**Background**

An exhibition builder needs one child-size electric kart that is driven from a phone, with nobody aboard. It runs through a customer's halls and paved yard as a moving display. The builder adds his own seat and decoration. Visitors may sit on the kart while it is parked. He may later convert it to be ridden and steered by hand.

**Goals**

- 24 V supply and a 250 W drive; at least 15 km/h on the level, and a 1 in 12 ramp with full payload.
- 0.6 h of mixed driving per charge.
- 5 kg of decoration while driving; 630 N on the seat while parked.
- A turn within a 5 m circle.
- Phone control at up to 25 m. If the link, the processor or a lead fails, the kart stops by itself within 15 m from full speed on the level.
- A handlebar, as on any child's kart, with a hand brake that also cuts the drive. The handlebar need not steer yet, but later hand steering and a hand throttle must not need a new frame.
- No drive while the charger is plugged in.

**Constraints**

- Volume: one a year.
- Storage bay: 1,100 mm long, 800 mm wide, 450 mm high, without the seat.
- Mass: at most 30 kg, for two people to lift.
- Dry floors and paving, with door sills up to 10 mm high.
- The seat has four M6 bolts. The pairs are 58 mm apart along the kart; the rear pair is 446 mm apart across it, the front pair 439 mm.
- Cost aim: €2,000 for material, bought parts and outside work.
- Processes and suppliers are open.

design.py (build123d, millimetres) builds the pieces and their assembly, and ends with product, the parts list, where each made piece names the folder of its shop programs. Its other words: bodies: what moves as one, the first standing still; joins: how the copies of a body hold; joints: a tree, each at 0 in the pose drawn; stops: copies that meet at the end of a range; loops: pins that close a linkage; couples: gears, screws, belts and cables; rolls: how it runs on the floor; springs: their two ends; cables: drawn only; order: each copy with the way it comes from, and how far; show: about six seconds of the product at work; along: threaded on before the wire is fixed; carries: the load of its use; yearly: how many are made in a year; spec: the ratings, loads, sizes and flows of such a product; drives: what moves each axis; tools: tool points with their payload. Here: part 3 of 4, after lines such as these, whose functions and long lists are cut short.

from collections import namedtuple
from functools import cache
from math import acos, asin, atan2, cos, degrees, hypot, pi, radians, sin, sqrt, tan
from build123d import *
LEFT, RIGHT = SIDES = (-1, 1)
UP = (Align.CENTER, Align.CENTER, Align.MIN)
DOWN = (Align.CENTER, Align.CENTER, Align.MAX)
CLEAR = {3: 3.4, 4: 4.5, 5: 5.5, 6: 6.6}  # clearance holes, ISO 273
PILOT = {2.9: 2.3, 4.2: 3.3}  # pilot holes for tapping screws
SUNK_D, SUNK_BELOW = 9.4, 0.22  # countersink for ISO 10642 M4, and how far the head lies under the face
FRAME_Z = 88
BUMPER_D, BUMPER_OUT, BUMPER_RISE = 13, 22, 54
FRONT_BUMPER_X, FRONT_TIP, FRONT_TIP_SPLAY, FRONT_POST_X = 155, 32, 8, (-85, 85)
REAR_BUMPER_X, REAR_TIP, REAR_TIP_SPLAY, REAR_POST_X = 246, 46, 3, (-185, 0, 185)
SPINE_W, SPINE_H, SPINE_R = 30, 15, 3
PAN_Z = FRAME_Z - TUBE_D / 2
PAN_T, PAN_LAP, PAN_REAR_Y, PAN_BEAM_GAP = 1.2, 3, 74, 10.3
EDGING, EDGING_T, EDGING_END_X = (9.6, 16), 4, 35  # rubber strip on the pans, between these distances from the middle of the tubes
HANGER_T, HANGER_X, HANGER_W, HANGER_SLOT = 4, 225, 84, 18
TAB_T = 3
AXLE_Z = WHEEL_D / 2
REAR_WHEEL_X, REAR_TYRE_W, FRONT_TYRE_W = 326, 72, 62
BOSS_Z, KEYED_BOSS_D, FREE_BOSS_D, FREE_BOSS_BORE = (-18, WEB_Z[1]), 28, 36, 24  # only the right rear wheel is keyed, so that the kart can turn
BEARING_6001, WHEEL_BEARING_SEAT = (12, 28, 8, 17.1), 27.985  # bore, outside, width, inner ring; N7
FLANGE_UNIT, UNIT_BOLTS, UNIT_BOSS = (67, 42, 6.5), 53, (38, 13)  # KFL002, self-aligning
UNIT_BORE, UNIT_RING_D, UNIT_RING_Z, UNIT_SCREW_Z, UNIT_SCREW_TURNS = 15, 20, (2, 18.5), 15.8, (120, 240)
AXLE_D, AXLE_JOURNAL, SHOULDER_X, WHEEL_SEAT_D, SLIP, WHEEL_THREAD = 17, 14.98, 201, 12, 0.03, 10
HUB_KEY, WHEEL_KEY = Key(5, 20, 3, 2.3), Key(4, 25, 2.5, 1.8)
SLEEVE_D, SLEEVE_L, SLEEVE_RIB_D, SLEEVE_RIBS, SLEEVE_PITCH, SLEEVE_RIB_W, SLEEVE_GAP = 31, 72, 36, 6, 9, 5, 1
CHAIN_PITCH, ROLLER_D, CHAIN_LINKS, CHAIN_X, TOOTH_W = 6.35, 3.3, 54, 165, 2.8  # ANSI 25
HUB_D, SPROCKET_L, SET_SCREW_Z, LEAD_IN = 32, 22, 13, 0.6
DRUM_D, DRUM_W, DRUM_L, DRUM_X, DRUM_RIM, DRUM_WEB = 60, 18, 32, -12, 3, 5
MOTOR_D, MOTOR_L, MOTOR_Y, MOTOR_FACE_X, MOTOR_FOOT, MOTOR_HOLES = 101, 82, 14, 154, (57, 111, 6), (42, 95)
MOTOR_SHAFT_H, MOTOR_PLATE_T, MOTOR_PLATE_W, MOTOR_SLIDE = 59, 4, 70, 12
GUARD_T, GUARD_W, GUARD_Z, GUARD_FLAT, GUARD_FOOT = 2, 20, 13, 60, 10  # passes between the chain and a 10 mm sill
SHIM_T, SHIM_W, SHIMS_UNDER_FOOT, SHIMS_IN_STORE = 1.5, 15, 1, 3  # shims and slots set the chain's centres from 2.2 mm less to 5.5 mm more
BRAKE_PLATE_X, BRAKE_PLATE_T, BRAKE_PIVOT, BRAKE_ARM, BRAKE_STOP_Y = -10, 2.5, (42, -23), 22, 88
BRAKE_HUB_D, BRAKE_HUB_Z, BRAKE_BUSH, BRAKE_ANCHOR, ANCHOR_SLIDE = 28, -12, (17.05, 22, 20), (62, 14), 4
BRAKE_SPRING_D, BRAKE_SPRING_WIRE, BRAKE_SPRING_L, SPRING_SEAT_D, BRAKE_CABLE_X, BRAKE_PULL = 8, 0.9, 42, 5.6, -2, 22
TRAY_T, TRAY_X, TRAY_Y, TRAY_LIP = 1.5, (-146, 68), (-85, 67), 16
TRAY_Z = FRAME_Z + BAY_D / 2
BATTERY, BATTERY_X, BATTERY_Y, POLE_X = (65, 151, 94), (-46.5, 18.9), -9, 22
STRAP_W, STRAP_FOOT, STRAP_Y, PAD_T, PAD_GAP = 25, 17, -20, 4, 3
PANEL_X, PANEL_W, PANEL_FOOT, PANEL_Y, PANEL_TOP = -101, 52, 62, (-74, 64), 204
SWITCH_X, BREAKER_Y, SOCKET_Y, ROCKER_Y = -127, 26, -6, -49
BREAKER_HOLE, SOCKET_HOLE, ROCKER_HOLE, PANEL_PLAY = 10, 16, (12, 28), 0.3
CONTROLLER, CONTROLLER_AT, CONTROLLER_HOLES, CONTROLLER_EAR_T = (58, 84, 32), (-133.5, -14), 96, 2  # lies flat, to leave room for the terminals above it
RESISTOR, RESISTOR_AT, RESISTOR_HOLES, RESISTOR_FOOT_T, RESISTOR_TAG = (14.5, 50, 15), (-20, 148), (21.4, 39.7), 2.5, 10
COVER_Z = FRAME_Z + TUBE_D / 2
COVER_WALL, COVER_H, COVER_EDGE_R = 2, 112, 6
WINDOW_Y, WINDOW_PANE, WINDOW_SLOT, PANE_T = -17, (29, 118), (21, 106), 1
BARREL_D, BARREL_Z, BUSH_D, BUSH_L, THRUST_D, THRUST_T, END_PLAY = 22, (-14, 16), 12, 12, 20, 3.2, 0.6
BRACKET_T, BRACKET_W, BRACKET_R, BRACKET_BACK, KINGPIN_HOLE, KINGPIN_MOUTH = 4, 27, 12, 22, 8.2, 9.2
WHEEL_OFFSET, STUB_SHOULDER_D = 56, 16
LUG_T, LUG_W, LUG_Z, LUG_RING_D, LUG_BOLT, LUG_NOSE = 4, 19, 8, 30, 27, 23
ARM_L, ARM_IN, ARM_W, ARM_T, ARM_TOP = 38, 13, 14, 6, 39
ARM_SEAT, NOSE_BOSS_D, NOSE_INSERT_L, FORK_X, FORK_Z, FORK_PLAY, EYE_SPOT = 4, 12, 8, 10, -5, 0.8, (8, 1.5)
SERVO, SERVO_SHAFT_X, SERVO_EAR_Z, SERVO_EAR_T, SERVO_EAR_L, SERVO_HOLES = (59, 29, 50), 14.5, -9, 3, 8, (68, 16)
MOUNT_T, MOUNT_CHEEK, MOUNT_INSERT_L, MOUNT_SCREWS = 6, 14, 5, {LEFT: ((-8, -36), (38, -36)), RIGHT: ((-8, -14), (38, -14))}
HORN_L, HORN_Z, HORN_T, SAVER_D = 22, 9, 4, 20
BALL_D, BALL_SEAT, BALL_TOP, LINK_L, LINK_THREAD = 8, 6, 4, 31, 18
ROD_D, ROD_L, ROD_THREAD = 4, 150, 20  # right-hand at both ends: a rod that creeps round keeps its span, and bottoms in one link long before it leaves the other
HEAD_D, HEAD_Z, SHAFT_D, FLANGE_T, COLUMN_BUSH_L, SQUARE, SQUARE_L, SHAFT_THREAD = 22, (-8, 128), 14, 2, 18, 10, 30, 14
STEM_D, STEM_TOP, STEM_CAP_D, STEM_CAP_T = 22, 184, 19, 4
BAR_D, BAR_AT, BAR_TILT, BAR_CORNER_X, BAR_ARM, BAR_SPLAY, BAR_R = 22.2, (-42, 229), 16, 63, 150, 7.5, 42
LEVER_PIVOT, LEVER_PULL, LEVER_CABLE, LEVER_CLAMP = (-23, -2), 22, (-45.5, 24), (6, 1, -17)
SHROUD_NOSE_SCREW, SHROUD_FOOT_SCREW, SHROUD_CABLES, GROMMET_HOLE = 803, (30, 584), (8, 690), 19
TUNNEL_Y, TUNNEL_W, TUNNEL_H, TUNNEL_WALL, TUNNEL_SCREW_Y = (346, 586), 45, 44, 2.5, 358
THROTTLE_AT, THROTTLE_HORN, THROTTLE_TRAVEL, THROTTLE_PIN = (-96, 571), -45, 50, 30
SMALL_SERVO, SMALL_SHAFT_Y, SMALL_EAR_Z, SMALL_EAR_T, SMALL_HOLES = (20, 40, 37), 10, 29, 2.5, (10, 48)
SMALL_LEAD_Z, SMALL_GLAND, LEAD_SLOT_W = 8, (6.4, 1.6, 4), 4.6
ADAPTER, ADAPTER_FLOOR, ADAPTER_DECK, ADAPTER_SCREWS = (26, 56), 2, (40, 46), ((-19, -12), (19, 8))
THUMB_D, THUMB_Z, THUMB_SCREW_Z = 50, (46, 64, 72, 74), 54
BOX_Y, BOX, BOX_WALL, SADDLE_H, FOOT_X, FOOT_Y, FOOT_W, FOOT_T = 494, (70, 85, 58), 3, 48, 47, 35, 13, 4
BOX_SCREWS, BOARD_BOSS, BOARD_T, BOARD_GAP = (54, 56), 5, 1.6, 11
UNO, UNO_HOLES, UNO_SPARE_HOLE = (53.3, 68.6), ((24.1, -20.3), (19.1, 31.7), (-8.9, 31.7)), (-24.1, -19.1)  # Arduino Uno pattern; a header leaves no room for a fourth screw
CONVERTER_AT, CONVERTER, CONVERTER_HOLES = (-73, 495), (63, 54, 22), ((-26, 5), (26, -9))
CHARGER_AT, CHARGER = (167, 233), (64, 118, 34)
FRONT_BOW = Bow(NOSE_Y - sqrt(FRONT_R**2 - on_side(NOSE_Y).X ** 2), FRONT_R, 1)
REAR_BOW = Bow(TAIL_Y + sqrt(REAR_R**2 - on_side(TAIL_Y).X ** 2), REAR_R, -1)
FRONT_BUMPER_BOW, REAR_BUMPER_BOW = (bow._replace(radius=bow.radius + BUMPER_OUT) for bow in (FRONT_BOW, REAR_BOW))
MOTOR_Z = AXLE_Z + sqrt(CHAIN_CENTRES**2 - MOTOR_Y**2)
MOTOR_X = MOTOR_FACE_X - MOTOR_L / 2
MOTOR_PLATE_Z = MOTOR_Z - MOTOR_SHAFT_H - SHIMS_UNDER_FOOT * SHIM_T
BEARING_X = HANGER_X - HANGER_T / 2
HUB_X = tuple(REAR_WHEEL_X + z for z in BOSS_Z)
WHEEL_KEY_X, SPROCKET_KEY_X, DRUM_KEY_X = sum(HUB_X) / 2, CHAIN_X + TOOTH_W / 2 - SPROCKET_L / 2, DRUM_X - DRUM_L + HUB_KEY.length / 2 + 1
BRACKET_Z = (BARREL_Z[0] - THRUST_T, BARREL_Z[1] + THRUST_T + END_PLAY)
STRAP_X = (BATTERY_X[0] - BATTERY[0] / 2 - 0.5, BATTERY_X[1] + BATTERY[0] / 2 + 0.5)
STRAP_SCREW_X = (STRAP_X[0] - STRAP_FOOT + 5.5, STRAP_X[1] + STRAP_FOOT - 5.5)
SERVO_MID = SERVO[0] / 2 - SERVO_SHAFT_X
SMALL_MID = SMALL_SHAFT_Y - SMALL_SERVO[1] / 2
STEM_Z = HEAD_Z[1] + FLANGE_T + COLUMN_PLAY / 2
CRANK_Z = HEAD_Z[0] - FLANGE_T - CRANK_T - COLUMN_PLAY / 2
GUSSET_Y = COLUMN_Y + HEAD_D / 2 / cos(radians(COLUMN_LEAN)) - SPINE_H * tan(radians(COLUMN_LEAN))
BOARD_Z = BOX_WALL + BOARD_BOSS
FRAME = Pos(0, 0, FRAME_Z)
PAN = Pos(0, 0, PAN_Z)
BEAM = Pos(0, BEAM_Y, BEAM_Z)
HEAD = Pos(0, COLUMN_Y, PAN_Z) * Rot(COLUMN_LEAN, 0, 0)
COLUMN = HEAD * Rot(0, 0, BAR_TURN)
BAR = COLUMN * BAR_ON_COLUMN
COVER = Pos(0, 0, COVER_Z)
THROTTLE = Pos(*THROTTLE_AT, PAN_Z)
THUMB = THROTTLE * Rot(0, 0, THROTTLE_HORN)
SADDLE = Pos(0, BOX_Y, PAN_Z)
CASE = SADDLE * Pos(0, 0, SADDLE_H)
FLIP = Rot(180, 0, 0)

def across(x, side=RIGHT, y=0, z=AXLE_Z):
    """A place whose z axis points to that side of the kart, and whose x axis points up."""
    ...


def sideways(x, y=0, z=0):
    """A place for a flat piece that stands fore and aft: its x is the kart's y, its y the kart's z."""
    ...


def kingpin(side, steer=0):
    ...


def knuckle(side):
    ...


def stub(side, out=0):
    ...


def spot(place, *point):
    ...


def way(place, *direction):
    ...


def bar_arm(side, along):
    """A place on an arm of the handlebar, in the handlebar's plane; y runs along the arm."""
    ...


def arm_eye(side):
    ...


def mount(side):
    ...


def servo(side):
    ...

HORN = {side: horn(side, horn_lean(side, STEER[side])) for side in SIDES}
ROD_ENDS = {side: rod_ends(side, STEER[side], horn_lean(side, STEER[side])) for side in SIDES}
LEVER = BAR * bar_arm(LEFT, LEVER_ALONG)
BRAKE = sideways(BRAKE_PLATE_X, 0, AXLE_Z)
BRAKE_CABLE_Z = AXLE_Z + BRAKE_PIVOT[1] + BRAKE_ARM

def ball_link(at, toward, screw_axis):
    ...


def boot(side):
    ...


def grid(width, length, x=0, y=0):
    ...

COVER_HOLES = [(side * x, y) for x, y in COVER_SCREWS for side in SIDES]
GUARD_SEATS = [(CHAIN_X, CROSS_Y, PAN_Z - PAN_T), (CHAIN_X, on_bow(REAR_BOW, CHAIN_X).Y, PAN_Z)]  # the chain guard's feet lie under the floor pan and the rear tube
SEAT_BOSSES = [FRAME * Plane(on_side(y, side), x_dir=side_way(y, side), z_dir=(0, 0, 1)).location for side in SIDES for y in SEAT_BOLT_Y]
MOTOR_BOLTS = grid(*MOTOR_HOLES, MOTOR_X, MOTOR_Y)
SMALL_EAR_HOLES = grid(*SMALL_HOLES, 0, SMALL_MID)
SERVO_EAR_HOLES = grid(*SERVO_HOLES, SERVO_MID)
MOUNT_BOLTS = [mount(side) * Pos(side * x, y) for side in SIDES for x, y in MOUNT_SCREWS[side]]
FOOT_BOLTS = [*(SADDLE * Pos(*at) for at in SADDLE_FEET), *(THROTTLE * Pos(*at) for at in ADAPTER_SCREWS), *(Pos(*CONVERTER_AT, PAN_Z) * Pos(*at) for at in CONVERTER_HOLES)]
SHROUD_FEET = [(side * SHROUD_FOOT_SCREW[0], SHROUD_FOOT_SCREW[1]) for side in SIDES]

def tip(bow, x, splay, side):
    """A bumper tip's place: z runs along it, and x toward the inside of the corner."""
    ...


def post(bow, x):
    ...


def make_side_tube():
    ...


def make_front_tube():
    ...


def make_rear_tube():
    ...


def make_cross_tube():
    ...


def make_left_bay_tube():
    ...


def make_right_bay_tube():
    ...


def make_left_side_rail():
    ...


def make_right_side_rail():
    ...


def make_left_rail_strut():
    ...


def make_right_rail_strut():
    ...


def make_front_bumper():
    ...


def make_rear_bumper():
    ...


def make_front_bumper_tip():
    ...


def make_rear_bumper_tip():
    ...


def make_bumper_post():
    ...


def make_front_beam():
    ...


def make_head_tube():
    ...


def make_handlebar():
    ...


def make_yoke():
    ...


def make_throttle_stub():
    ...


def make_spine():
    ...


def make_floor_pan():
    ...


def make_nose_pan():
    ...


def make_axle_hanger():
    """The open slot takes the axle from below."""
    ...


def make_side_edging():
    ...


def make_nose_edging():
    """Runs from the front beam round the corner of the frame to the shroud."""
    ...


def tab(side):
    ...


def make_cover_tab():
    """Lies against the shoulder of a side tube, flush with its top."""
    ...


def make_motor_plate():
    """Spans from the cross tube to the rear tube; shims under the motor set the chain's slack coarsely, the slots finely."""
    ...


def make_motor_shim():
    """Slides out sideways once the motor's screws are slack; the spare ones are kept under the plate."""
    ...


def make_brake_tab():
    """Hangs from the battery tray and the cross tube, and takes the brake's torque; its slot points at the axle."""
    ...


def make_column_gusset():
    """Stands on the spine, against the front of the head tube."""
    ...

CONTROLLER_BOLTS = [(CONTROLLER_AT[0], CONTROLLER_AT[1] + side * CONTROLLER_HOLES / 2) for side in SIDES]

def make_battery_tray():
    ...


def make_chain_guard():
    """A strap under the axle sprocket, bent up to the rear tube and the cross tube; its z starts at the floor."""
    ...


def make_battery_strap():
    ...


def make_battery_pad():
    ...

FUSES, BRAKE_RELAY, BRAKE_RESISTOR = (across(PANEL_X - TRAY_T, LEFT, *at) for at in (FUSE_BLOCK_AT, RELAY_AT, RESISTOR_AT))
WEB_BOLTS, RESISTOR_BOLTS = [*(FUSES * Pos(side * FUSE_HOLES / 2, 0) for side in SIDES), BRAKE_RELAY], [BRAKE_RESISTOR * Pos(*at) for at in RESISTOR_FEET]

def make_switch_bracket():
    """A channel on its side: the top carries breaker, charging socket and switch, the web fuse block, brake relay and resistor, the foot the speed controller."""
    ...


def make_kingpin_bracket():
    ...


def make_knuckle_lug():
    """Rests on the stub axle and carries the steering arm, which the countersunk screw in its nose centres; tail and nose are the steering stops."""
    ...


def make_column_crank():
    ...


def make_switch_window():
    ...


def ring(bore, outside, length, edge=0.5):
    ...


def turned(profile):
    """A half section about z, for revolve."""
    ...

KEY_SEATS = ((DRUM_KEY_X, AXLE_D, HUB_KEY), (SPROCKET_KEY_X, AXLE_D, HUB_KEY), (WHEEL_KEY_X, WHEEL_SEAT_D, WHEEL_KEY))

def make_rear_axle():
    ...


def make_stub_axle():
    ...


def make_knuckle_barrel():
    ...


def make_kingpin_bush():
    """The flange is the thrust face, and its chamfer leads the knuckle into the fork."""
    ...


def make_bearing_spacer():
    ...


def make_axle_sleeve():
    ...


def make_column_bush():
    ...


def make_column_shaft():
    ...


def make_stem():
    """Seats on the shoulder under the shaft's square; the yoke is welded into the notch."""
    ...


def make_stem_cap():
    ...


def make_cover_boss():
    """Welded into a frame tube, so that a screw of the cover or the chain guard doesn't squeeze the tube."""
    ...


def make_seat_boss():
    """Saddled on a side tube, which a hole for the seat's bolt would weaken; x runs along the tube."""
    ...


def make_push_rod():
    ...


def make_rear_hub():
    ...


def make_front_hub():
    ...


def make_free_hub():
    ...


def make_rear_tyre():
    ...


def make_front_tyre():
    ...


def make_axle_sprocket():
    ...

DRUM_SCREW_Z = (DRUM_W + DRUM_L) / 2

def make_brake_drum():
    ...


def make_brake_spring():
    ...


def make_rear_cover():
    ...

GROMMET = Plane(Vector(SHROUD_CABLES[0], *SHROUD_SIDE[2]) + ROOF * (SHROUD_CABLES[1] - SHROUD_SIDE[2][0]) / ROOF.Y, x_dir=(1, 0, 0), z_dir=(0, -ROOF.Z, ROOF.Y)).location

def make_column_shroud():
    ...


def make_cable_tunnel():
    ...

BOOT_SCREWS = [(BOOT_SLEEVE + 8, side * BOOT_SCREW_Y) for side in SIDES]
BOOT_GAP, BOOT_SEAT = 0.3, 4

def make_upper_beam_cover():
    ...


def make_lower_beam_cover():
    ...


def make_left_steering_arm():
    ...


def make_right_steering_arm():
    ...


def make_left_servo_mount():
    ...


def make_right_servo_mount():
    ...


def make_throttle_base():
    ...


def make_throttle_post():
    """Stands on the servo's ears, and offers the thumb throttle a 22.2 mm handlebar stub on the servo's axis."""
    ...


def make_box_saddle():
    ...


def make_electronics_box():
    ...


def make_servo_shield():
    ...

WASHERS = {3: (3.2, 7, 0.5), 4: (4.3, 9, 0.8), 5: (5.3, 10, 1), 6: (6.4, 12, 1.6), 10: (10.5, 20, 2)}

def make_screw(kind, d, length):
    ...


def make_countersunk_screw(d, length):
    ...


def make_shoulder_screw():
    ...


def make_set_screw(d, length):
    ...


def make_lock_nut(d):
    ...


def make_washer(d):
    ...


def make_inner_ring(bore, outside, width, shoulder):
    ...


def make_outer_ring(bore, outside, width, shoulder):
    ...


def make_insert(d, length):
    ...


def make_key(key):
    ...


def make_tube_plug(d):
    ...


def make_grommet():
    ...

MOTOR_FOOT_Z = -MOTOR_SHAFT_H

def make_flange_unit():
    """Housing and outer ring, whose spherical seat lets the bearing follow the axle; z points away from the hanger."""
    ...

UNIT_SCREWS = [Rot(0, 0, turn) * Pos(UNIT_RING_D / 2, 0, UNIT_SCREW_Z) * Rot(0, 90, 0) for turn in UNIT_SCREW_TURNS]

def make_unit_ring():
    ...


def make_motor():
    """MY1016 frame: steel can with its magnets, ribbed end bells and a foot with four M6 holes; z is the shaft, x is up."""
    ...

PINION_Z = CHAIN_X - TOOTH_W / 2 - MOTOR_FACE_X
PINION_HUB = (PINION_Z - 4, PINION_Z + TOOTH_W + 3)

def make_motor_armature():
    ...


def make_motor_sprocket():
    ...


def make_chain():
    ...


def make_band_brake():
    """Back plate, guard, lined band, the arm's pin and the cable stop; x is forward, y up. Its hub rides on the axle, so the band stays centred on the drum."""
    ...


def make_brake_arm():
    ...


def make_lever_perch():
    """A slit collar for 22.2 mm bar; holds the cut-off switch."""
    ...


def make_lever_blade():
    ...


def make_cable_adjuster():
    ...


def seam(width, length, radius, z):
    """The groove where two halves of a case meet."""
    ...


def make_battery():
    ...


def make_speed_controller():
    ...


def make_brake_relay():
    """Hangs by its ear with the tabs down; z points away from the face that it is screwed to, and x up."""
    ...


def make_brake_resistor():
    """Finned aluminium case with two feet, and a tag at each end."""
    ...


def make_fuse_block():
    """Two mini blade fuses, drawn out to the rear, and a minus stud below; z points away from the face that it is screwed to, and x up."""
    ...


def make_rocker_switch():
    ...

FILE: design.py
def make_charging_socket():
    with BuildPart() as part:
        revolve(turned([(0, -12), (SOCKET_HOLE / 2, -12), (SOCKET_HOLE / 2, 0), (9.5, 0), (9.5, 3), (8.5, 3), (8.5, 9), (6.5, 9), (6.5, 0), (0, 0)]), Axis.Z)
        with Locations((0, 0, -17)):
            with PolarLocations(3.5, 3):
                Cylinder(1, 24, align=UP)
    return part.part


def make_breaker():
    with BuildPart() as part:
        with Locations((0, 0, -TRAY_T)):
            Box(14, 26, 24, align=DOWN)
            Cylinder(BREAKER_HOLE / 2, 8, align=UP)
            Cylinder(3.2, 12, align=UP)
            with Locations([(0, side * 7, -24) for side in SIDES]):
                Box(6.3, 0.8, 8, align=DOWN)
    return part.part


def make_panel_nut(d):
    with BuildPart() as part:
        with BuildSketch():
            RegularPolygon(d / 2 + 2, 6, major_radius=False)
            Circle(d / 2, mode=Mode.SUBTRACT)
        extrude(amount=2.5)
    return part.part


def make_steering_servo():
    length, width, height = SERVO
    with BuildPart() as part:
        with BuildSketch():
            with Locations((SERVO_MID, 0)):
                RectangleRounded(length, width, 2)
        extrude(amount=-height)
        with BuildSketch(*(Plane.XY.offset(z) for z in (-12, -24, -42))):
            with Locations((SERVO_MID, 0)):
                Rectangle(length + 1, width + 1)
                RectangleRounded(length - 0.8, width - 0.8, 1.6, mode=Mode.SUBTRACT)
        extrude(amount=-0.6, mode=Mode.SUBTRACT)
        with BuildSketch(Plane.XY.offset(SERVO_EAR_Z)):
            with Locations((SERVO_MID, 0)):
                RectangleRounded(length + 2 * SERVO_EAR_L, width - 2, 2)
            with Locations(SERVO_EAR_HOLES):
                Circle(CLEAR[3] / 2, mode=Mode.SUBTRACT)
        extrude(amount=SERVO_EAR_T)
        with BuildSketch():
            SlotCenterPoint((11, 0), (0, 0), 24)
        extrude(amount=4)
        with Locations((0, 0, 4)):
            Hole(4.03, 10)
    return part.part


def make_servo_output(d, low, high):
    with BuildPart() as part:
        with Locations((0, 0, low)):
            Cylinder(d / 2, high - low, align=UP)
        with Locations((0, 0, high)):
            Hole(3 / 2, 8)
    return part.part


def make_steering_horn():
    """A servo saver: ring springs round a V-cam let the arm give way to a knock on the wheel."""
    with BuildPart() as part:
        with BuildSketch(Plane.XY.offset(HORN_Z)):
            SlotCenterPoint((HORN_L / 2, 0), (0, 0), 9)
            Circle(SAVER_D / 2 - 1.5)
        extrude(amount=HORN_T)
        with Locations((0, 0, HORN_Z)):
            Cylinder(SAVER_D / 2, 4, align=DOWN)
            with Locations((0, 0, 1)):
                Cylinder(4, 6, align=DOWN, mode=Mode.SUBTRACT)
        Cylinder(CLEAR[3] / 2, 40, mode=Mode.SUBTRACT)
        with Locations((HORN_L, 0)):
            Cylinder(3 / 2, 40, mode=Mode.SUBTRACT)
    return part.part


def make_link_ball():
    with BuildPart() as part:
        Sphere(BALL_D / 2)
        with Locations((0, 0, -BALL_SEAT)):
            Cylinder(2.3, BALL_SEAT + BALL_TOP, align=UP)
            Cone(3.5, 2.3, 1.5, align=UP)
        Cylinder(3 / 2 + 0.05, 20, mode=Mode.SUBTRACT)
    return part.part


def make_ball_link():
    with BuildPart() as part:
        with BuildSketch():
            Circle(7)
            Polygon((0, -6.5), (16, -3.5), (16, 3.5), (0, 6.5), align=None)
        extrude(amount=2.3, both=True)
        with BuildSketch(Plane.YZ.offset(11)):
            Circle(4.5)
        extrude(amount=LINK_L - 11)
        Sphere(BALL_D / 2 + 0.03, mode=Mode.SUBTRACT)
        with Locations(Plane.YZ.offset(LINK_L)):
            Hole(ROD_D / 2, LINK_THREAD)
    return part.part


SMALL_TOP = ADAPTER_FLOOR + SMALL_SERVO[2]


def make_throttle_servo():
    with BuildPart() as part:
        with Locations((0, SMALL_MID, ADAPTER_FLOOR)):
            Box(*SMALL_SERVO, align=UP)
        with Locations((0, SMALL_SHAFT_Y + SMALL_GLAND[1] / 2, SMALL_LEAD_Z)):
            Box(*SMALL_GLAND)
        with BuildSketch(Plane.XY.offset(SMALL_EAR_Z)):
            with Locations((0, SMALL_MID)):
                RectangleRounded(SMALL_SERVO[0] - 1, SMALL_HOLES[1] + 6.5, 1.5)
            with Locations(SMALL_EAR_HOLES):
                Circle(CLEAR[3] / 2, mode=Mode.SUBTRACT)
        extrude(amount=SMALL_EAR_T)
        with Locations((0, 0, SMALL_TOP)):
            Hole(3.03, 8)
    return part.part


def make_shaft_extension():
    with BuildPart() as part:
        revolve(turned([(3, SMALL_TOP + 2), (5, SMALL_TOP + 2), (5, THUMB_Z[3]), (3, THUMB_Z[3]), (3, THUMB_Z[3] + 3), (1.6, THUMB_Z[3] + 3), (1.6, SMALL_TOP + 6), (3, SMALL_TOP + 6)]), Axis.Z)
    return part.part


def make_throttle_horn():
    with BuildPart() as part:
        with BuildSketch():
            RectangleRounded(20, 20, 3)
            Polygon((0, -8), (58, -4.5), (58, 4.5), (0, 8), align=None)
            with Locations(grid(14, 14)):
                Circle(1.25, mode=Mode.SUBTRACT)
            with Locations((34, 0)):
                SlotOverall(40, CLEAR[3], mode=Mode.SUBTRACT)
            Circle(CLEAR[3] / 2, mode=Mode.SUBTRACT)
        extrude(amount=5)
        Cylinder(3, 3, align=UP, mode=Mode.SUBTRACT)
    return part.part


THUMB_GLAND = Rot(0, 0, -28) * Pos(0, -THUMB_D / 2 - 4, THUMB_SCREW_Z + 1) * Rot(90, 0, 0)


def make_thumb_throttle():
    """Hall unit with its lamp housing; a set screw holds it on 22.2 mm bar."""
    low, high = THUMB_Z[:2]
    with BuildPart() as part:
        with BuildSketch(Plane.XY.offset(low)) as plan:
            Circle(THUMB_D / 2)
            Polygon((-17, 15), (19, 13), (9, 44), (-3, 44), align=None)
            fillet(vertices().group_by(Axis.Y)[-1], 5)
        extrude(amount=high - low)
        fillet(edges().group_by(Axis.Z)[-1], 3)
        with BuildSketch(Plane.XY.offset(low + 4)):  # seam of the two shells
            add(plan.sketch)
            offset(plan.sketch, -0.5, mode=Mode.SUBTRACT)
        extrude(amount=0.6, mode=Mode.SUBTRACT)
        with Locations([Plane((15.7 - 2.25 * k, 23.2 + 7 * k, high - 8), z_dir=(31, 10, 0)) for k in range(3)]):  # battery lamps
            Cylinder(2, 2)
        with Locations(THUMB_GLAND):
            Cone(4, 3, 6, align=DOWN)
        with Locations((0, 0, high)):
            Cylinder(BAR_D / 2 + 2, THUMB_Z[2] - high - 0.5, align=UP)
            with Locations((0, 0, THUMB_Z[2] - high - 2)):
                Cylinder(BAR_D / 2 + 4, 1.5, align=UP)
        Cylinder(BAR_D / 2 + 0.1, 200, mode=Mode.SUBTRACT)
        with Locations(Plane.YZ.offset(THUMB_D / 2) * Pos(0, THUMB_SCREW_Z)):
            Hole(4 / 2, THUMB_D / 2)
    return part.part


def make_thumb_lever():
    _, low, high, top = THUMB_Z
    with BuildPart() as part:
        with BuildSketch(Plane.XY.offset(low + 0.2)):
            Circle(THUMB_D / 2 - 4)
            SlotCenterPoint((THROTTLE_PIN / 2, 0), (0, 0), 13)
        extrude(amount=high - low - 0.2)
        fillet(edges().group_by(Axis.Z)[-1], 1.5)
        Cylinder(BAR_D / 2 + 2.1, 200, mode=Mode.SUBTRACT)
        with Locations((0, 0, high - 2.2)):
            Cylinder(BAR_D / 2 + 4.2, 5, align=UP, mode=Mode.SUBTRACT)
        with Locations((THROTTLE_PIN, 0, top)):
            Cylinder(4, top - high, align=DOWN)
            Hole(PILOT[2.9] / 2, 9)
    return part.part


def make_converter():
    width, length, height = CONVERTER
    with BuildPart() as part:
        with BuildSketch():
            RectangleRounded(width, length, 4)
            with Locations(CONVERTER_HOLES):
                Circle(CLEAR[4] / 2, mode=Mode.SUBTRACT)
        extrude(amount=FOOT_T)
        Box(width - 24, length - 1, height - 6, align=UP)
        with Locations([(0, y) for y in (-23, -16, 15, 22)]):
            Box(width, 2, height, align=UP)
        with Locations([(0, y) for y in (-10, -5, 0, 5, 10)]):
            Box(width - 25, 2, height, align=UP)
        with Locations((0, 0), *grid(24, 39, 0, -0.5)):
            Cylinder(2.8, height + 0.5, align=UP)
    return part.part


UNO_HEADERS = ((-24.13, -4.06, 10), (-24.13, 20.32, 8), (24.13, 2.54, 8), (24.13, 22.86, 6))  # x, y, pins


def make_wifi_board():
    with BuildPart() as part:
        with BuildSketch():
            RectangleRounded(*UNO, 1.5)
            with Locations(*UNO_HOLES, UNO_SPARE_HOLE):
                Circle(3.2 / 2, mode=Mode.SUBTRACT)
        extrude(amount=BOARD_T)
        with Locations((0, 0, BOARD_T)):
            for x, y, pins in UNO_HEADERS:
                with Locations((x, y)):
                    Box(2.5, 2.54 * pins, 8.3, align=UP)
                    Box(1.2, 2.54 * pins - 1.2, 8.3, align=UP, mode=Mode.SUBTRACT)
            for x, y, size in ((-11, -31, (9, 7, 3.2)), (19, -29.7, (9, 13, 10.8)), (-4, -14, (15, 20, 2.4)), (8, 14, (10, 10, 1.4))):
                with Locations((x, y)):
                    Box(*size, align=UP)
    return part.part


def make_charger():
    width, length, height = CHARGER
    with BuildPart() as part:
        Box(*CHARGER, align=UP)
        fillet(edges().filter_by(Axis.Z), 6)
        fillet(edges().group_by(Axis.Z)[-1], 3)
        with Locations((0, 0, height)):
            Box(width - 12, length - 36, 0.8, mode=Mode.SUBTRACT)
        extrude(seam(width, length, 6, height / 2 - 0.4), 0.8, mode=Mode.SUBTRACT)
        with Locations([(x, y, height) for x, y in grid(width - 14, length - 18)]):  # sunk screws
            Hole(2.6, 2)
            with Locations((0, 0, -2)):
                Cone(2.1, 1.4, 1.2, align=UP)
        for x, side in ((22, 1), (2, -1)):  # ribbed cord guards
            with Locations(Plane((x, side * length / 2, height / 2), z_dir=(0, side, 0))):
                Cylinder(3.2, 26)
                with Locations([(0, 0, 3.5 * k) for k in range(4)]):
                    Cylinder(4.5, 2.4)
    return part.part


def make_mains_plug():
    with BuildPart() as part:
        with BuildSketch():
            Polygon((-12, 0), (-10, -20), (-6, -24), (-4, -42), (4, -42), (6, -24), (10, -20), (12, 0), align=None)
        extrude(amount=14)
        fillet(edges(), 1.5)
        with BuildSketch(Plane.XZ):
            with Locations((0, 7)):
                RectangleRounded(26, 14, 2)
        extrude(amount=3)
        for y in (-27, -31, -35, -39):  # ribs of the cord guard
            with BuildSketch(Plane.XZ.offset(-y)):
                with Locations((0, 7)):
                    Rectangle(14, 15)
                    Circle(3.4, mode=Mode.SUBTRACT)
            extrude(amount=1.2, mode=Mode.SUBTRACT)
        with Locations([(side * 6.35, 8, 7) for side in SIDES]):
            Box(1.5, 16, 6.3)
    return part.part


def make_charging_plug():
    with BuildPart() as part:
        revolve(turned([(0, 0), (4, 0), (6.5, 8), (6.5, 20), (9, 20), (9, 29), (6.2, 29), (6.2, 42), (0, 42)]), Axis.Z)
        with Locations((0, 0, 23)):  # knurl of the coupling nut
            with PolarLocations(9, 18, 0):
                Box(0.8, 0.8, 6, mode=Mode.SUBTRACT)
        with Locations((0, 0, 5)):  # cord clamp with its two screws
            Box(15, 5, 5)
            with Locations([(side * 5.5, -2.5) for side in SIDES]):
                Cylinder(1.8, 3, rotation=(90, 0, 0))
    return part.part


def make_fuse_holder():
    with BuildPart() as part:
        with BuildSketch():
            RectangleRounded(12, 28, 2)
            with Locations((12, 0)):
                RectangleRounded(18, 22, 3)
        extrude(amount=12)
        fillet(edges().group_by(Axis.Z)[-1], 1.5)
        with Locations((0, 0, 6)):
            Cylinder(3.5, 40, rotation=(90, 0, 0))
        with BuildSketch():
            with Locations((10, -18)):
                SlotOverall(18, 9, rotation=-50)
                SlotOverall(14, 5, rotation=-50, mode=Mode.SUBTRACT)
        extrude(amount=4)
    return part.part


def make_plug(width, length, height=12):
    with BuildPart() as part:
        Box(width, length / 2, height, align=(Align.CENTER, Align.MAX, Align.MIN))
        Box(width - 3, length / 2, height - 1.5, align=(Align.CENTER, Align.MIN, Align.MIN))
        Box(width / 3, length / 2, height + 2.5, align=UP)
    return part.part


# ================================================================ Assembly
FRONT_TIPS = [tip(FRONT_BUMPER_BOW, FRONT_BUMPER_X, FRONT_TIP_SPLAY, side) for side in SIDES]
REAR_TIPS = [tip(REAR_BUMPER_BOW, REAR_BUMPER_X, REAR_TIP_SPLAY, side) for side in SIDES]
POSTS = [*(post(FRONT_BOW, x) for x in FRONT_POST_X), *(post(REAR_BOW, x) for x in REAR_POST_X)]
BRACKETS = [kingpin(side, 90 - side * 90) for side in SIDES]
MOTOR = across(MOTOR_FACE_X, RIGHT, MOTOR_Y, MOTOR_Z)
SPROCKET = across(CHAIN_X + TOOTH_W / 2, LEFT)
DRUM = across(DRUM_X, LEFT)
UNITS = [across(side * BEARING_X, -side) for side in SIDES]
FREE_WHEELS = [*(stub(side, WHEEL_OFFSET) for side in SIDES), across(-REAR_WHEEL_X, LEFT)]
SHIM_LEVELS = [*(MOTOR_PLATE_Z + k * SHIM_T for k in range(SHIMS_UNDER_FOOT)), *(MOTOR_PLATE_Z - MOTOR_PLATE_T - (k + 1) * SHIM_T for k in range(SHIMS_IN_STORE))]
BALLS = [place for side in SIDES for place in (HORN[side] * Pos(HORN_L, 0, HORN_Z + HORN_T + BALL_SEAT), knuckle(side) * arm_eye(side) * Pos(0, 0, BALL_SEAT))]
LINKS = [ball_link(ball.position, BALLS[k ^ 1].position, way(ball, 0, 0, 1)) for k, ball in enumerate(BALLS)]
RODS = [Plane((inner + outer) / 2, z_dir=outer - inner).location for inner, outer in ROD_ENDS.values()]
STRAP_BOLTS = [Pos(x, STRAP_Y, TRAY_Z) for x in STRAP_SCREW_X]
UNDER_PAN = Pos(0, 0, -PAN_T) * FLIP
BOARD_POSTS = [CASE * Pos(x, y, BOARD_Z) for x, y in UNO_HOLES]
SHIELD_PLACE = CASE * Pos(0, 0, BOARD_Z + BOARD_T + BOARD_GAP)
CHARGER_PLACE = Pos(*CHARGER_AT, PAN_Z) * Rot(0, 0, -3)
MAINS_PLUG = Pos(59, 308, PAN_Z) * Rot(0, 0, -5)
CHARGING_PLUG = Pos(30, 226, PAN_Z + 9) * Rot(0, 0, 4) * Rot(-90, 0, 0)
FUSE = Pos(-129, 405, PAN_Z) * Rot(0, 0, 25)
BATTERY_PLUG = Pos(-106, 128, PAN_Z) * Rot(0, 0, -53)
MOTOR_PLUG = Pos(-61, 120, PAN_Z) * Rot(0, 0, -57)
THROTTLE_PLUG, LEVER_PLUG = (Pos(x, y, PAN_Z) * Rot(0, 0, 90) for x, y in ((-48, 104), (-88, 101)))
CONTROLLER_Z = TRAY_Z + 2 * TRAY_T

if __name__ == "__main__":
    screw, lock_nut, washer = cache(make_screw), cache(make_lock_nut), cache(make_washer)
    side_tubes, bumper_posts, front_tips, rear_tips, bumper_plug, bar_plug = make_side_tube(), make_bumper_post(), make_front_bumper_tip(), make_rear_bumper_tip(), make_tube_plug(BUMPER_D), make_tube_plug(BAR_D)
    hanger, cover_tab, bracket, sleeve, key = make_axle_hanger(), make_cover_tab(), make_kingpin_bracket(), make_axle_sleeve(), make_key(HUB_KEY)
    rear_tyre, front_hub, front_tyre, bearing_spacer = make_rear_tyre(), make_front_hub(), make_front_tyre(), make_bearing_spacer()
    barrel, stub_axle, lug, bush, column_bush = make_knuckle_barrel(), make_stub_axle(), make_knuckle_lug(), make_kingpin_bush(), make_column_bush()
    flange_unit, unit_ring, wheel_inner, wheel_outer = make_flange_unit(), make_unit_ring(), make_inner_ring(*BEARING_6001), make_outer_ring(*BEARING_6001)
    upper_boot, lower_boot, battery, push_rod = make_upper_beam_cover(), make_lower_beam_cover(), make_battery(), make_push_rod()
    steering_servo, steering_output, steering_horn, ball, link = make_steering_servo(), make_servo_output(8, -6, HORN_Z + 1), make_steering_horn(), make_link_ball(), make_ball_link()
    shoulder_screw, set_screw, countersunk = make_shoulder_screw(), cache(make_set_screw), make_countersunk_screw(4, 12)
    insert, board_spacer, shim, cover_boss = cache(make_insert), ring(3.2, 5, BOARD_GAP, 0), make_motor_shim(), make_cover_boss()
    side_edging, nose_edging, seat_boss = make_side_edging(), make_nose_edging(), make_seat_boss()
    wheel_bearings = [wheel * Pos(0, 0, z) for wheel in FREE_WHEELS for z in (BOSS_Z[0], BOSS_Z[1] - BEARING_6001[2])]
    wheel_nuts = [*(across(side * HUB_X[1], side) for side in SIDES), *(stub(side, WHEEL_OFFSET + BOSS_Z[1]) for side in SIDES)]
    under_motor = [Pos(x, y, SHIM_LEVELS[-1]) * FLIP for x, y in MOTOR_BOLTS]
    edgings = [PAN * Pos(0, 0, EDGING_T) * Rot(0, 180, 0), PAN]
    unit_bolts = [unit * Pos(0, end * UNIT_BOLTS / 2) for unit in UNITS for end in SIDES]
    lug_noses = [knuckle(side) * Pos(0, LUG_NOSE, LUG_Z) * FLIP for side in SIDES]
    under_brackets = [kingpin(side) * Pos(0, 0, BRACKET_Z[0] - BRACKET_T) * FLIP for side in SIDES]
    arm_seats = [knuckle(side) * Pos(0, -LUG_BOLT, LUG_Z + LUG_T + ARM_SEAT) for side in SIDES]

    under_eyes = [place * Pos(0, 0, EYE_SPOT[1] - BALL_SEAT - ARM_T) * FLIP for place in BALLS[1::2]]
    assembly = Compound(children=[
        *[FRAME * Rot(0, 90 - side * 90, 0) * side_tubes for side in SIDES],  # Side tube
        FRAME * make_front_tube(),  # Front tube-1
        FRAME * make_rear_tube(),  # Rear tube-1
        FRAME * make_cross_tube(),  # Cross tube-1
        FRAME * make_left_bay_tube(),  # Left bay tube-1
        FRAME * make_right_bay_tube(),  # Right bay tube-1
        PAN * make_spine(),  # Spine-1
        FRAME * make_left_side_rail(),  # Left side rail-1
        FRAME * make_right_side_rail(),  # Right side rail-1
        FRAME * make_left_rail_strut(),  # Left rail strut-1
        FRAME * make_right_rail_strut(),  # Right rail strut-1
        Pos(0, 0, FRAME_Z + BUMPER_RISE) * make_front_bumper(),  # Front bumper-1
        Pos(0, 0, FRAME_Z + BUMPER_RISE) * make_rear_bumper(),  # Rear bumper-1
        *[place * bumper_posts for place in POSTS],  # Bumper post
        *[place * front_tips for place in FRONT_TIPS],  # Front bumper tip
        *[place * rear_tips for place in REAR_TIPS],  # Rear bumper tip
        *[place * Pos(0, 0, length) * bumper_plug for places, length in ((FRONT_TIPS, FRONT_TIP), (REAR_TIPS, REAR_TIP)) for place in places],  # Bumper plug
        BEAM * make_front_beam(),  # Front beam-1
        *[place * bracket for place in BRACKETS],  # Kingpin bracket
        PAN * make_floor_pan(),  # Floor pan-1
        PAN * make_nose_pan(),  # Nose pan-1
        *[place * side_edging for place in edgings],  # Side edging
        *[place * nose_edging for place in edgings],  # Nose edging
        HEAD * make_head_tube(),  # Head tube-1
        sideways(-TAB_T / 2, GUSSET_Y, PAN_Z + SPINE_H) * make_column_gusset(),  # Column gusset-1
        *[sideways(side * HANGER_X - HANGER_T / 2, 0, AXLE_Z) * hanger for side in SIDES],  # Axle hanger
        *[tab(side) * cover_tab for side in SIDES],  # Cover tab
        *[Pos(x, y, PAN_Z) * cover_boss for x, y in COVER_HOLES[:2]],  # Cover boss
        *[Pos(x, y, COVER_Z) * FLIP * cover_boss for x, y, _ in GUARD_SEATS],  # Cover boss
        *[place * seat_boss for place in SEAT_BOSSES],  # Seat boss
        Pos(0, 0, MOTOR_PLATE_Z - MOTOR_PLATE_T) * make_motor_plate(),  # Motor plate-1
        Pos(0, 0, TRAY_Z) * make_battery_tray(),  # Battery tray-1
        BRAKE * Pos(0, 0, -TAB_T) * make_brake_tab(),  # Brake tab-1
        Pos(PANEL_X, 0, TRAY_Z + TRAY_T) * make_switch_bracket(),  # Switch bracket-1
        across(0) * make_rear_axle(),  # Rear axle-1
        *[across(x) * Pos(d / 2 - HUB_KEY.seat, 0) * key for x, d, _ in KEY_SEATS[:2]],  # Key
        across(WHEEL_KEY_X) * Pos(WHEEL_SEAT_D / 2 - WHEEL_KEY.seat, 0) * make_key(WHEEL_KEY),  # Wheel key-1
        SPROCKET * make_axle_sprocket(),  # Axle sprocket-1
        DRUM * make_brake_drum(),  # Brake drum-1
        *[place * Pos(AXLE_D / 2 - HUB_KEY.seat + HUB_KEY.w + 6, 0, z) * Rot(0, 90, 0) * set_screw(5, 6) for place, z in ((SPROCKET, SET_SCREW_Z), (DRUM, DRUM_SCREW_Z))],  # Hub set screw, thread lock
        *[unit * flange_unit for unit in UNITS],  # Axle bearing
        *[unit * unit_ring for unit in UNITS],  # Axle bearing inner ring
        *[unit * hole * Pos(0, 0, 4 - (UNIT_RING_D - AXLE_JOURNAL) / 2) * set_screw(4, 4) for unit in UNITS for hole in UNIT_SCREWS],  # Bearing set screw, thread lock
        *[place * Pos(0, 0, -HANGER_T) * FLIP * screw("button", 6, 20) for place in unit_bolts],  # Bearing bolt
        *[place * Pos(0, 0, FLANGE_UNIT[2]) * lock_nut(6) for place in unit_bolts],  # Bearing nut
        *[across(side * (HUB_X[0] - SLEEVE_GAP - SLEEVE_L), side) * sleeve for side in SIDES],  # Axle sleeve
        across(-REAR_WHEEL_X, LEFT) * make_free_hub(),  # Free hub-1
        across(REAR_WHEEL_X) * make_rear_hub(),  # Rear hub-1
        *[across(side * REAR_WHEEL_X, side) * rear_tyre for side in SIDES],  # Rear tyre
        *[place * washer(10) for place in wheel_nuts],  # Wheel washer
        *[place * Pos(0, 0, WASHERS[10][2]) * lock_nut(10) for place in wheel_nuts],  # Wheel nut
        MOTOR * make_motor(),  # Drive motor-1
        MOTOR * make_motor_armature(),  # Motor armature-1
        MOTOR * Pos(0, 0, PINION_Z) * make_motor_sprocket(),  # Motor sprocket-1
        MOTOR * Pos(0, 0, PINION_HUB[1]) * lock_nut(8),  # Sprocket nut-1
        *[Pos(MOTOR_X + side * MOTOR_HOLES[0] / 2, MOTOR_Y, z) * Rot(0, 0, 90 - side * 90) * shim for z in SHIM_LEVELS for side in SIDES],  # Motor shim
        *[place * washer(6) for place in under_motor],  # Motor washer
        *[place * Pos(0, 0, WASHERS[6][2]) * screw("button", 6, 20) for place in under_motor],  # Motor screw, thread lock
        across(CHAIN_X, LEFT) * make_chain(),  # Chain-1
        Pos(CHAIN_X, 0, 0) * make_chain_guard(),  # Chain guard-1
        *[Pos(x, y, z - GUARD_T) * FLIP * screw("button", 5, 10) for x, y, z in GUARD_SEATS],  # Guard screw, thread lock
        BRAKE * make_band_brake(),  # Band brake-1
        BRAKE * Pos(0, 0, BRAKE_HUB_Z) * ring(*BRAKE_BUSH, 0.4),  # Brake bush-1
        BRAKE * Pos(*BRAKE_PIVOT) * make_brake_arm(),  # Brake arm-1
        Pos(BRAKE_CABLE_X, BRAKE_STOP_Y, BRAKE_CABLE_Z) * Rot(90, 0, 0) * make_brake_spring(),  # Brake spring-1
        BRAKE * Pos(*BRAKE_ANCHOR, BRAKE_PLATE_T) * screw("button", 6, 16),  # Brake bolt-1
        BRAKE * Pos(*BRAKE_ANCHOR, -TAB_T) * FLIP * washer(6),  # Brake washer-1
        BRAKE * Pos(*BRAKE_ANCHOR, -TAB_T - WASHERS[6][2]) * FLIP * lock_nut(6),  # Brake nut-1
        *[knuckle(side) * Pos(0, 0, BARREL_Z[0]) * barrel for side in SIDES],  # Knuckle barrel
        *[stub(side) * stub_axle for side in SIDES],  # Stub axle
        *[knuckle(side) * Pos(0, 0, LUG_Z) * lug for side in SIDES],  # Knuckle lug
        *[knuckle(side) * end * bush for side in SIDES for end in (Pos(0, 0, BARREL_Z[0]), Pos(0, 0, BARREL_Z[1]) * FLIP)],  # Kingpin bush
        *[kingpin(side) * Pos(0, 0, BRACKET_Z[1] + BRACKET_T) * shoulder_screw for side in SIDES],  # Kingpin
        *[place * washer(6) for place in under_brackets],  # Kingpin washer
        *[place * Pos(0, 0, WASHERS[6][2]) * lock_nut(6) for place in under_brackets],  # Kingpin nut
        *[stub(side, WHEEL_OFFSET) * front_hub for side in SIDES],  # Front hub
        *[stub(side, WHEEL_OFFSET) * front_tyre for side in SIDES],  # Front tyre
        *[place * wheel_inner for place in wheel_bearings],  # Wheel bearing inner ring
        *[place * wheel_outer for place in wheel_bearings],  # Wheel bearing outer ring
        *[wheel * Pos(0, 0, BOSS_Z[0] + BEARING_6001[2]) * bearing_spacer for wheel in FREE_WHEELS],  # Bearing spacer
        *[boot(side) * upper_boot for side in SIDES],  # Upper beam cover
        *[boot(side) * lower_boot for side in SIDES],  # Lower beam cover
        *[boot(side) * Pos(x, y, -BOOT_SEAT - 1) * FLIP * screw("pan", 2.9, 13) for side in SIDES for x, y in BOOT_SCREWS],  # Beam cover screw
        knuckle(LEFT) * make_left_steering_arm(),  # Left steering arm-1
        knuckle(RIGHT) * make_right_steering_arm(),  # Right steering arm-1
        *[place * washer(5) for place in arm_seats],  # Arm washer
        *[place * Pos(0, 0, WASHERS[5][2]) * screw("cap", 5, 16) for place in arm_seats],  # Arm bolt
        *[knuckle(side) * Pos(0, -LUG_BOLT, LUG_Z) * FLIP * lock_nut(5) for side in SIDES],  # Arm nut
        *[place * Pos(0, 0, -LUG_T) * insert(4, NOSE_INSERT_L) for place in lug_noses],  # Arm insert
        *[place * Pos(0, 0, -SUNK_BELOW) * countersunk for place in lug_noses],  # Arm screw, thread lock
        mount(LEFT) * make_left_servo_mount(),  # Left servo mount-1
        mount(RIGHT) * make_right_servo_mount(),  # Right servo mount-1
        *[place * FLIP * insert(4, MOUNT_INSERT_L) for place in MOUNT_BOLTS],  # Mount insert
        *[place * UNDER_PAN * screw("button", 4, 6) for place in MOUNT_BOLTS],  # Mount screw, thread lock
        *[servo(side) * steering_servo for side in SIDES],  # Steering servo
        *[HORN[side] * steering_output for side in SIDES],  # Steering servo output
        *[servo(side) * Pos(x, y, SERVO_EAR_Z + SERVO_EAR_T) * screw("pan", 2.9, 13) for side in SIDES for x, y in SERVO_EAR_HOLES],  # Servo screw
        *[HORN[side] * steering_horn for side in SIDES],  # Steering horn
        *[HORN[side] * Pos(0, 0, HORN_Z + HORN_T) * screw("button", 3, 8) for side in SIDES],  # Horn screw, thread lock
        *[place * ball for place in BALLS],  # Link ball
        *[place * link for place in LINKS],  # Ball link
        *[place * push_rod for place in RODS],  # Push rod
        *[place * Pos(0, 0, BALL_TOP) * screw("button", 3, 14) for place in BALLS[::2]],  # Inner ball screw, thread lock
        *[place * Pos(0, 0, BALL_TOP) * screw("button", 3, 20) for place in BALLS[1::2]],  # Outer ball screw
        *[place * washer(3) for place in under_eyes],  # Ball washer
        *[place * Pos(0, 0, WASHERS[3][2]) * lock_nut(3) for place in under_eyes],  # Ball nut
        *[place * column_bush for place in (HEAD * Pos(0, 0, HEAD_Z[0]), HEAD * Pos(0, 0, HEAD_Z[1]) * FLIP)],  # Column bush
        COLUMN * make_column_shaft(),  # Column shaft-1
        COLUMN * Pos(0, 0, CRANK_Z) * make_column_crank(),  # Column crank-1
        COLUMN * Pos(0, 0, STEM_Z) * make_stem(),  # Stem-1
        COLUMN * make_yoke(),  # Yoke-1
        BAR * make_handlebar(),  # Handlebar-1
        BAR * make_throttle_stub(),  # Throttle stub-1
        *[BAR * bar_arm(side, BAR_ARM) * Rot(-90, 0, 0) * bar_plug for side in SIDES],  # Bar plug
        COLUMN * Pos(0, 0, STEM_TOP) * make_stem_cap(),  # Stem cap-1
        COLUMN * Pos(0, 0, STEM_TOP + STEM_CAP_T) * screw("cap", 6, 16),  # Stem screw, thread lock-1
        LEVER * make_lever_perch(),  # Lever perch-1
        LEVER * make_lever_blade(),  # Brake lever-1
        LEVER * Pos(*LEVER_CLAMP) * Rot(0, 90, 0) * screw("cap", 5, 12),  # Perch screw-1
        LEVER * Pos(*LEVER_CABLE) * Rot(-90, 0, 0) * make_cable_adjuster(),  # Cable adjuster-1
        PAN * make_column_shroud(),  # Column shroud-1
        PAN * GROMMET * make_grommet(),  # Grommet-1
        Pos(0, TUNNEL_Y[0], PAN_Z) * make_cable_tunnel(),  # Cable tunnel-1
        *[Pos(0, y, PAN_Z + SPINE_H + 4) * screw("pan", 4.2, 13) for y in (TUNNEL_SCREW_Y, SHROUD_NOSE_SCREW)],  # Shroud screw
        *[Pos(x, y, PAN_Z) * UNDER_PAN * screw("pan", 4.2, 13) for x, y in SHROUD_FEET],  # Shroud screw
        THROTTLE * make_throttle_base(),  # Throttle base-1
        THROTTLE * make_throttle_servo(),  # Throttle servo-1
        THUMB * make_servo_output(6, SMALL_TOP - 8, SMALL_TOP + 6),  # Throttle servo output-1
        THROTTLE * make_throttle_post(),  # Throttle post-1
        *[THROTTLE * Pos(x, y, ADAPTER_DECK[1] - 3) * screw("pan", 2.9, 22) for x, y in SMALL_EAR_HOLES],  # Adapter screw
        THROTTLE * make_thumb_throttle(),  # Thumb throttle-1
        THROTTLE * Pos(BAR_D / 2 + 12, 0, THUMB_SCREW_Z) * Rot(0, 90, 0) * set_screw(4, 12),  # Throttle set screw-1
        THUMB * make_thumb_lever(),  # Thumb lever-1
        THUMB * make_shaft_extension(),  # Shaft extension-1
        THUMB * Pos(0, 0, THUMB_Z[3]) * make_throttle_horn(),  # Throttle horn-1
        THUMB * Pos(0, 0, THUMB_Z[3] + 5) * screw("cap", 3, 40),  # Throttle horn screw, thread lock-1
        THUMB * Pos(THROTTLE_PIN, 0, THUMB_Z[3] + 5) * screw("pan", 2.9, 13),  # Lever screw-1
        SADDLE * make_box_saddle(),  # Box saddle-1
        CASE * make_electronics_box(),  # Electronics box-1
        *[CASE * Pos(x, y, BOX_WALL) * screw("pan", 2.9, 9.5) for x, y in grid(*BOX_SCREWS)],  # Box screw
        *[place * insert(3, 4) for place in BOARD_POSTS],  # Board insert
        CASE * Pos(0, 0, BOARD_Z) * make_wifi_board(),  # Wi-Fi board-1
        *[place * Pos(0, 0, BOARD_T) * board_spacer for place in BOARD_POSTS],  # Board spacer
        SHIELD_PLACE * make_servo_shield(),  # Servo shield-1
        *[place * Pos(0, 0, 2 * BOARD_T + BOARD_GAP) * screw("button", 3, 18) for place in BOARD_POSTS],  # Board screw
        Pos(*CONVERTER_AT, PAN_Z) * make_converter(),  # Converter-1
        *[place * Pos(0, 0, FOOT_T) * screw("button", 4, 12) for place in FOOT_BOLTS + WEB_BOLTS],  # Foot screw
        *[place * Pos(0, 0, 2 * TRAY_T) * screw("button", 4, 12) for place in STRAP_BOLTS],  # Foot screw
        *[Pos(x, y, TRAY_Z) * FLIP * screw("button", 4, 12) for x, y in CONTROLLER_BOLTS],  # Foot screw
        *[place * UNDER_PAN * lock_nut(4) for place in FOOT_BOLTS],  # Foot nut
        *[place * Pos(0, 0, -TRAY_T) * FLIP * lock_nut(4) for place in WEB_BOLTS],  # Foot nut
        *[place * FLIP * lock_nut(4) for place in STRAP_BOLTS],  # Foot nut
        *[Pos(x, y, CONTROLLER_Z + CONTROLLER_EAR_T) * lock_nut(4) for x, y in CONTROLLER_BOLTS],  # Foot nut
        Pos(*CONTROLLER_AT, CONTROLLER_Z) * make_speed_controller(),  # Speed controller-1
        BRAKE_RELAY * make_brake_relay(),  # Brake relay-1
        BRAKE_RESISTOR * make_brake_resistor(),  # Brake resistor-1
        *[place * Pos(0, 0, RESISTOR_FOOT_T) * screw("button", 3, 10) for place in RESISTOR_BOLTS],  # Resistor screw
        *[place * Pos(0, 0, -TRAY_T) * FLIP * lock_nut(3) for place in RESISTOR_BOLTS],  # Resistor nut
        FUSES * make_fuse_block(),  # Fuse block-1
        Pos(SWITCH_X, ROCKER_Y, PANEL_TOP) * make_rocker_switch(),  # Power switch-1
        Pos(SWITCH_X, SOCKET_Y, PANEL_TOP) * make_charging_socket(),  # Charging socket-1
        Pos(SWITCH_X, SOCKET_Y, PANEL_TOP - TRAY_T) * FLIP * make_panel_nut(SOCKET_HOLE),  # Socket nut-1
        Pos(SWITCH_X, BREAKER_Y, PANEL_TOP) * make_breaker(),  # Breaker-1
        Pos(SWITCH_X, BREAKER_Y, PANEL_TOP) * make_panel_nut(BREAKER_HOLE),  # Breaker nut-1
        *[Pos(x, BATTERY_Y, TRAY_Z + TRAY_T) * battery for x in BATTERY_X],  # Battery
        Pos(0, STRAP_Y, TRAY_Z + TRAY_T) * make_battery_strap(),  # Battery strap-1
        Pos(sum(STRAP_X) / 2, STRAP_Y, TRAY_Z + TRAY_T + BATTERY[2] + PAD_GAP - PAD_T) * make_battery_pad(),  # Battery pad-1
        COVER * make_rear_cover(),  # Rear cover-1
        COVER * Pos(SWITCH_X, WINDOW_Y, COVER_H) * make_switch_window(),  # Switch window-1
        *[COVER * Pos(x, y, COVER_WALL) * screw("button", 5, 8) for x, y in COVER_HOLES],  # Cover screw, nylon patch lock
        FUSE * make_fuse_holder(),  # Fuse holder-1
        BATTERY_PLUG * make_plug(19, 42),  # Battery plug-1
        MOTOR_PLUG * make_plug(14, 34),  # Motor plug-1
        THROTTLE_PLUG * make_plug(14, 22, 9),  # Throttle plug-1
        LEVER_PLUG * make_plug(8, 18, 6),  # Lever plug-1
        CHARGER_PLACE * make_charger(),  # Charger-1
        MAINS_PLUG * make_mains_plug(),  # Mains plug-1
        CHARGING_PLUG * make_charging_plug(),  # Charging plug-1
    ])


# ================================================================ Product
def copies(name, count):
    return [f"{name}-{k + 1}" for k in range(count)]


def own(side, *names, each=1):
    """The copies on one side; the left ones are numbered first."""
    return [f"{name}-{k + 1 + each * (side == RIGHT)}" for name in names for k in range(each)]


def made(name, material, finish, **more):
    return name, {"folder": name.lower().replace(" ", "_"), "material": material, "finish": finish, **more}


def bought(name, what, finish=None, grams=None, **more):
    return name, {"bought": what, **({"finish": finish} if finish else {}), **({"grams": grams} if grams else {}), **more}


def thread(d, start, end, male=False):
    return {"male": male, "d": d, "pitch": {3: 0.5, 4: 0.7, 5: 0.8, 6: 1, 7: 1, 8: 1.25, 10: 1.5, 16: 1}[d], "from": list(start), "to": list(end)}


def put(what, direction=(0, 0, 1), travel=60, **more):
    return {"put": [what] if isinstance(what, str) else list(what), "from": list(direction), "travel": travel, **more}


def group(name, *steps):
    return {"group": name, "steps": [{"put": [steps[0]]}, *steps[1:]]}


def hinge(name, on, moves, place, span=None, **more):
    return {"name": name, "type": "hinge", "on": on, "moves": moves, "at": list(place.position), "axis": list(way(place, 0, 0, 1)), **({"range": list(span)} if span else {}), **more}


NAME = {LEFT: "left", RIGHT: "right"}
STEEL, SHEET, ALLOY, ACETAL = "mild steel S235", "steel DC01", "aluminium 6061-T6", "acetal (POM)"
SILVER, PAN_SILVER, BLACK, ZINC = "#b4b7ba paint", "#c2c6ca paint", "#121214 paint", "zinc steel"
DARK, CHARCOAL, GREY, IVORY, TYRE = "#17171a plastic", "#2b2c30 plastic", "#77787a plastic", "#ddd2ac plastic", "black rubber"
ABOVE, BELOW, AHEAD, BEHIND = (0, 0, 1), (0, 0, -1), (0, 1, 0), (0, -1, 0)
FRAME_TUBES = ["Front tube", "Rear tube", "Cross tube", "Left bay tube", "Right bay tube", "Spine", "Left side rail", "Right side rail", "Left rail strut", "Right rail strut",
               "Front bumper", "Rear bumper", "Bumper post", "Front bumper tip", "Rear bumper tip", "Front beam", "Head tube"]
STEERING_SERVO = "giant-scale steering servo 5 V 3.5 N m, metal gears, with potentiometer"
THROTTLE_SERVO = "standard servo 5 V 1 N m, metal gears, with potentiometer"
DRIVE_MOTOR = "brushed DC motor MY1016 24 V 250 W 2750 rpm, with suppression capacitor"
AXLE_BEARING = "self-aligning flange bearing unit KFL002, bore 15"
WHEEL_BEARING = "sealed ball bearing 6001-2RS, 12 x 28 x 8, greased for life"
BAND_BRAKE, HAND_LEVER, HALL_THROTTLE, BALL_LINK = "band brake 60 mm, 25 N m, with a hub on its back plate", "brake lever for 22.2 mm bar, with return spring and a cut-off switch that closes when it is pulled", "Hall thumb throttle 5 V with return spring", "ball link M4, bore 3, self-locking nylon thread"

PIECES = dict([
    made("Side tube", "structural steel S355", SILVER),
    made("Column shaft", "structural steel S355", "blackened steel"),
    *(made(name, STEEL, SILVER) for name in [*FRAME_TUBES, "Axle hanger", "Cover tab", "Cover boss", "Seat boss", "Motor plate", "Brake tab", "Column gusset", "Kingpin bracket"]),
    *(made(name, SHEET, PAN_SILVER) for name in ("Floor pan", "Nose pan", "Battery tray", "Switch bracket")),
    made("Battery strap", SHEET, ZINC),
    made("Chain guard", SHEET, ZINC),
    made("Battery pad", "foam", "black foam"),
    made("Rear axle", "steel C45", ZINC),
    made("Axle sprocket", "steel C45", "blackened steel"),
    made("Brake drum", "steel C45", "blackened steel"),
    made("Bearing spacer", STEEL, ZINC),
    made("Motor shim", "aluminium 5052-H32", "aluminium"),
    *(made(name, "rubber EPDM", TYRE) for name in ("Side edging", "Nose edging")),
    made("Axle sleeve", ACETAL, CHARCOAL),
    *(made(name, ALLOY, "aluminium") for name in ("Rear hub", "Free hub", "Front hub")),
    *(made(name, "rubber NR", TYRE) for name in ("Rear tyre", "Front tyre")),
    made("Brake spring", "spring steel", "steel"),
    *(made(name, STEEL, "blackened steel") for name in ("Knuckle barrel", "Stub axle", "Knuckle lug", "Column crank", "Stem cap")),
    *(made(name, ACETAL, DARK) for name in ("Kingpin bush", "Column bush")),
    made("Push rod", "stainless steel 304", "stainless steel"),
    *(made(name, STEEL, BLACK) for name in ("Stem", "Yoke", "Handlebar", "Throttle stub")),
    *(made(name, "PA12", CHARCOAL) for name in ("Upper beam cover", "Lower beam cover", "Left steering arm", "Right steering arm")),
    *(made(name, "PA12", DARK) for name in ("Column shroud", "Cable tunnel", "Left servo mount", "Right servo mount", "Throttle post")),
    made("Throttle base", "PETG", DARK),
    *(made(name, "PETG", GREY) for name in ("Box saddle", "Electronics box")),
    made("Rear cover", "ABS", "#222327 plastic"),
    made("Switch window", "PET", "clear"),
    made("Servo shield", "FR4", "#1d3f6e plastic"),
    bought("Bumper plug", "ribbed tube plug 13", DARK, 1, material="LDPE"),
    bought("Bar plug", "ribbed tube plug 22", DARK, 2, material="LDPE"),
    bought("Grommet", "rubber grommet 16 for a 19 mm hole", TYRE, material="rubber EPDM"),
    *(bought(name, f"parallel key DIN 6885 A {key.w}x{key.w}x{key.length}", "steel", material="steel C45") for name, key in (("Key", HUB_KEY), ("Wheel key", WHEEL_KEY))),
    bought("Hub set screw, thread lock", "ISO4026 M5x6"),
    bought("Axle bearing", AXLE_BEARING, ZINC, 75),
    bought("Axle bearing inner ring", AXLE_BEARING, "steel", 20, threads=[thread(4, hole.position, spot(hole, 0, 0, (UNIT_BORE - UNIT_RING_D) / 2)) for hole in UNIT_SCREWS]),
    bought("Bearing set screw, thread lock", "ISO4026 M4x4"),
    *(bought(f"Wheel bearing {part} ring", WHEEL_BEARING, "steel", material="bearing steel 100Cr6") for part in ("inner", "outer")),
    *(bought(name, "ISO7380 M6x20") for name in ("Bearing bolt", "Motor screw, thread lock")),
    bought("Wheel washer", "ISO7089 M10"),
    bought("Wheel nut", "ISO7040 M10"),
    bought("Drive motor", DRIVE_MOTOR, BLACK, 1300, threads=[thread(6, (MOTOR_FOOT_Z, y, z), (MOTOR_FOOT_Z + MOTOR_FOOT[2], y, z)) for z, y in grid(*MOTOR_HOLES, -MOTOR_L / 2)]),
    bought("Motor armature", DRIVE_MOTOR, "steel", 600, threads=[thread(8, (0, 0, PINION_HUB[1]), (0, 0, PINION_HUB[1] + 10), True)]),
    bought("Motor sprocket", "sprocket 11 teeth for chain 25, D-bore 10", "blackened steel", material="steel C45"),
    bought("Sprocket nut", "ISO7040 M8"),
    *(bought(name, "ISO7089 M6") for name in ("Motor washer", "Kingpin washer", "Brake washer")),
    bought("Chain", f"roller chain ANSI 25, {CHAIN_LINKS} links", "blackened steel", 50),
    bought("Guard screw, thread lock", "ISO7380 M5x10"),
    bought("Band brake", BAND_BRAKE, ZINC, 200),
    bought("Brake bush", "oiled sintered bronze bush 17 x 22 x 20", "brass", material="sintered bronze"),
    bought("Brake arm", BAND_BRAKE, ZINC, 15),
    bought("Brake bolt", "ISO7380 M6x16"),
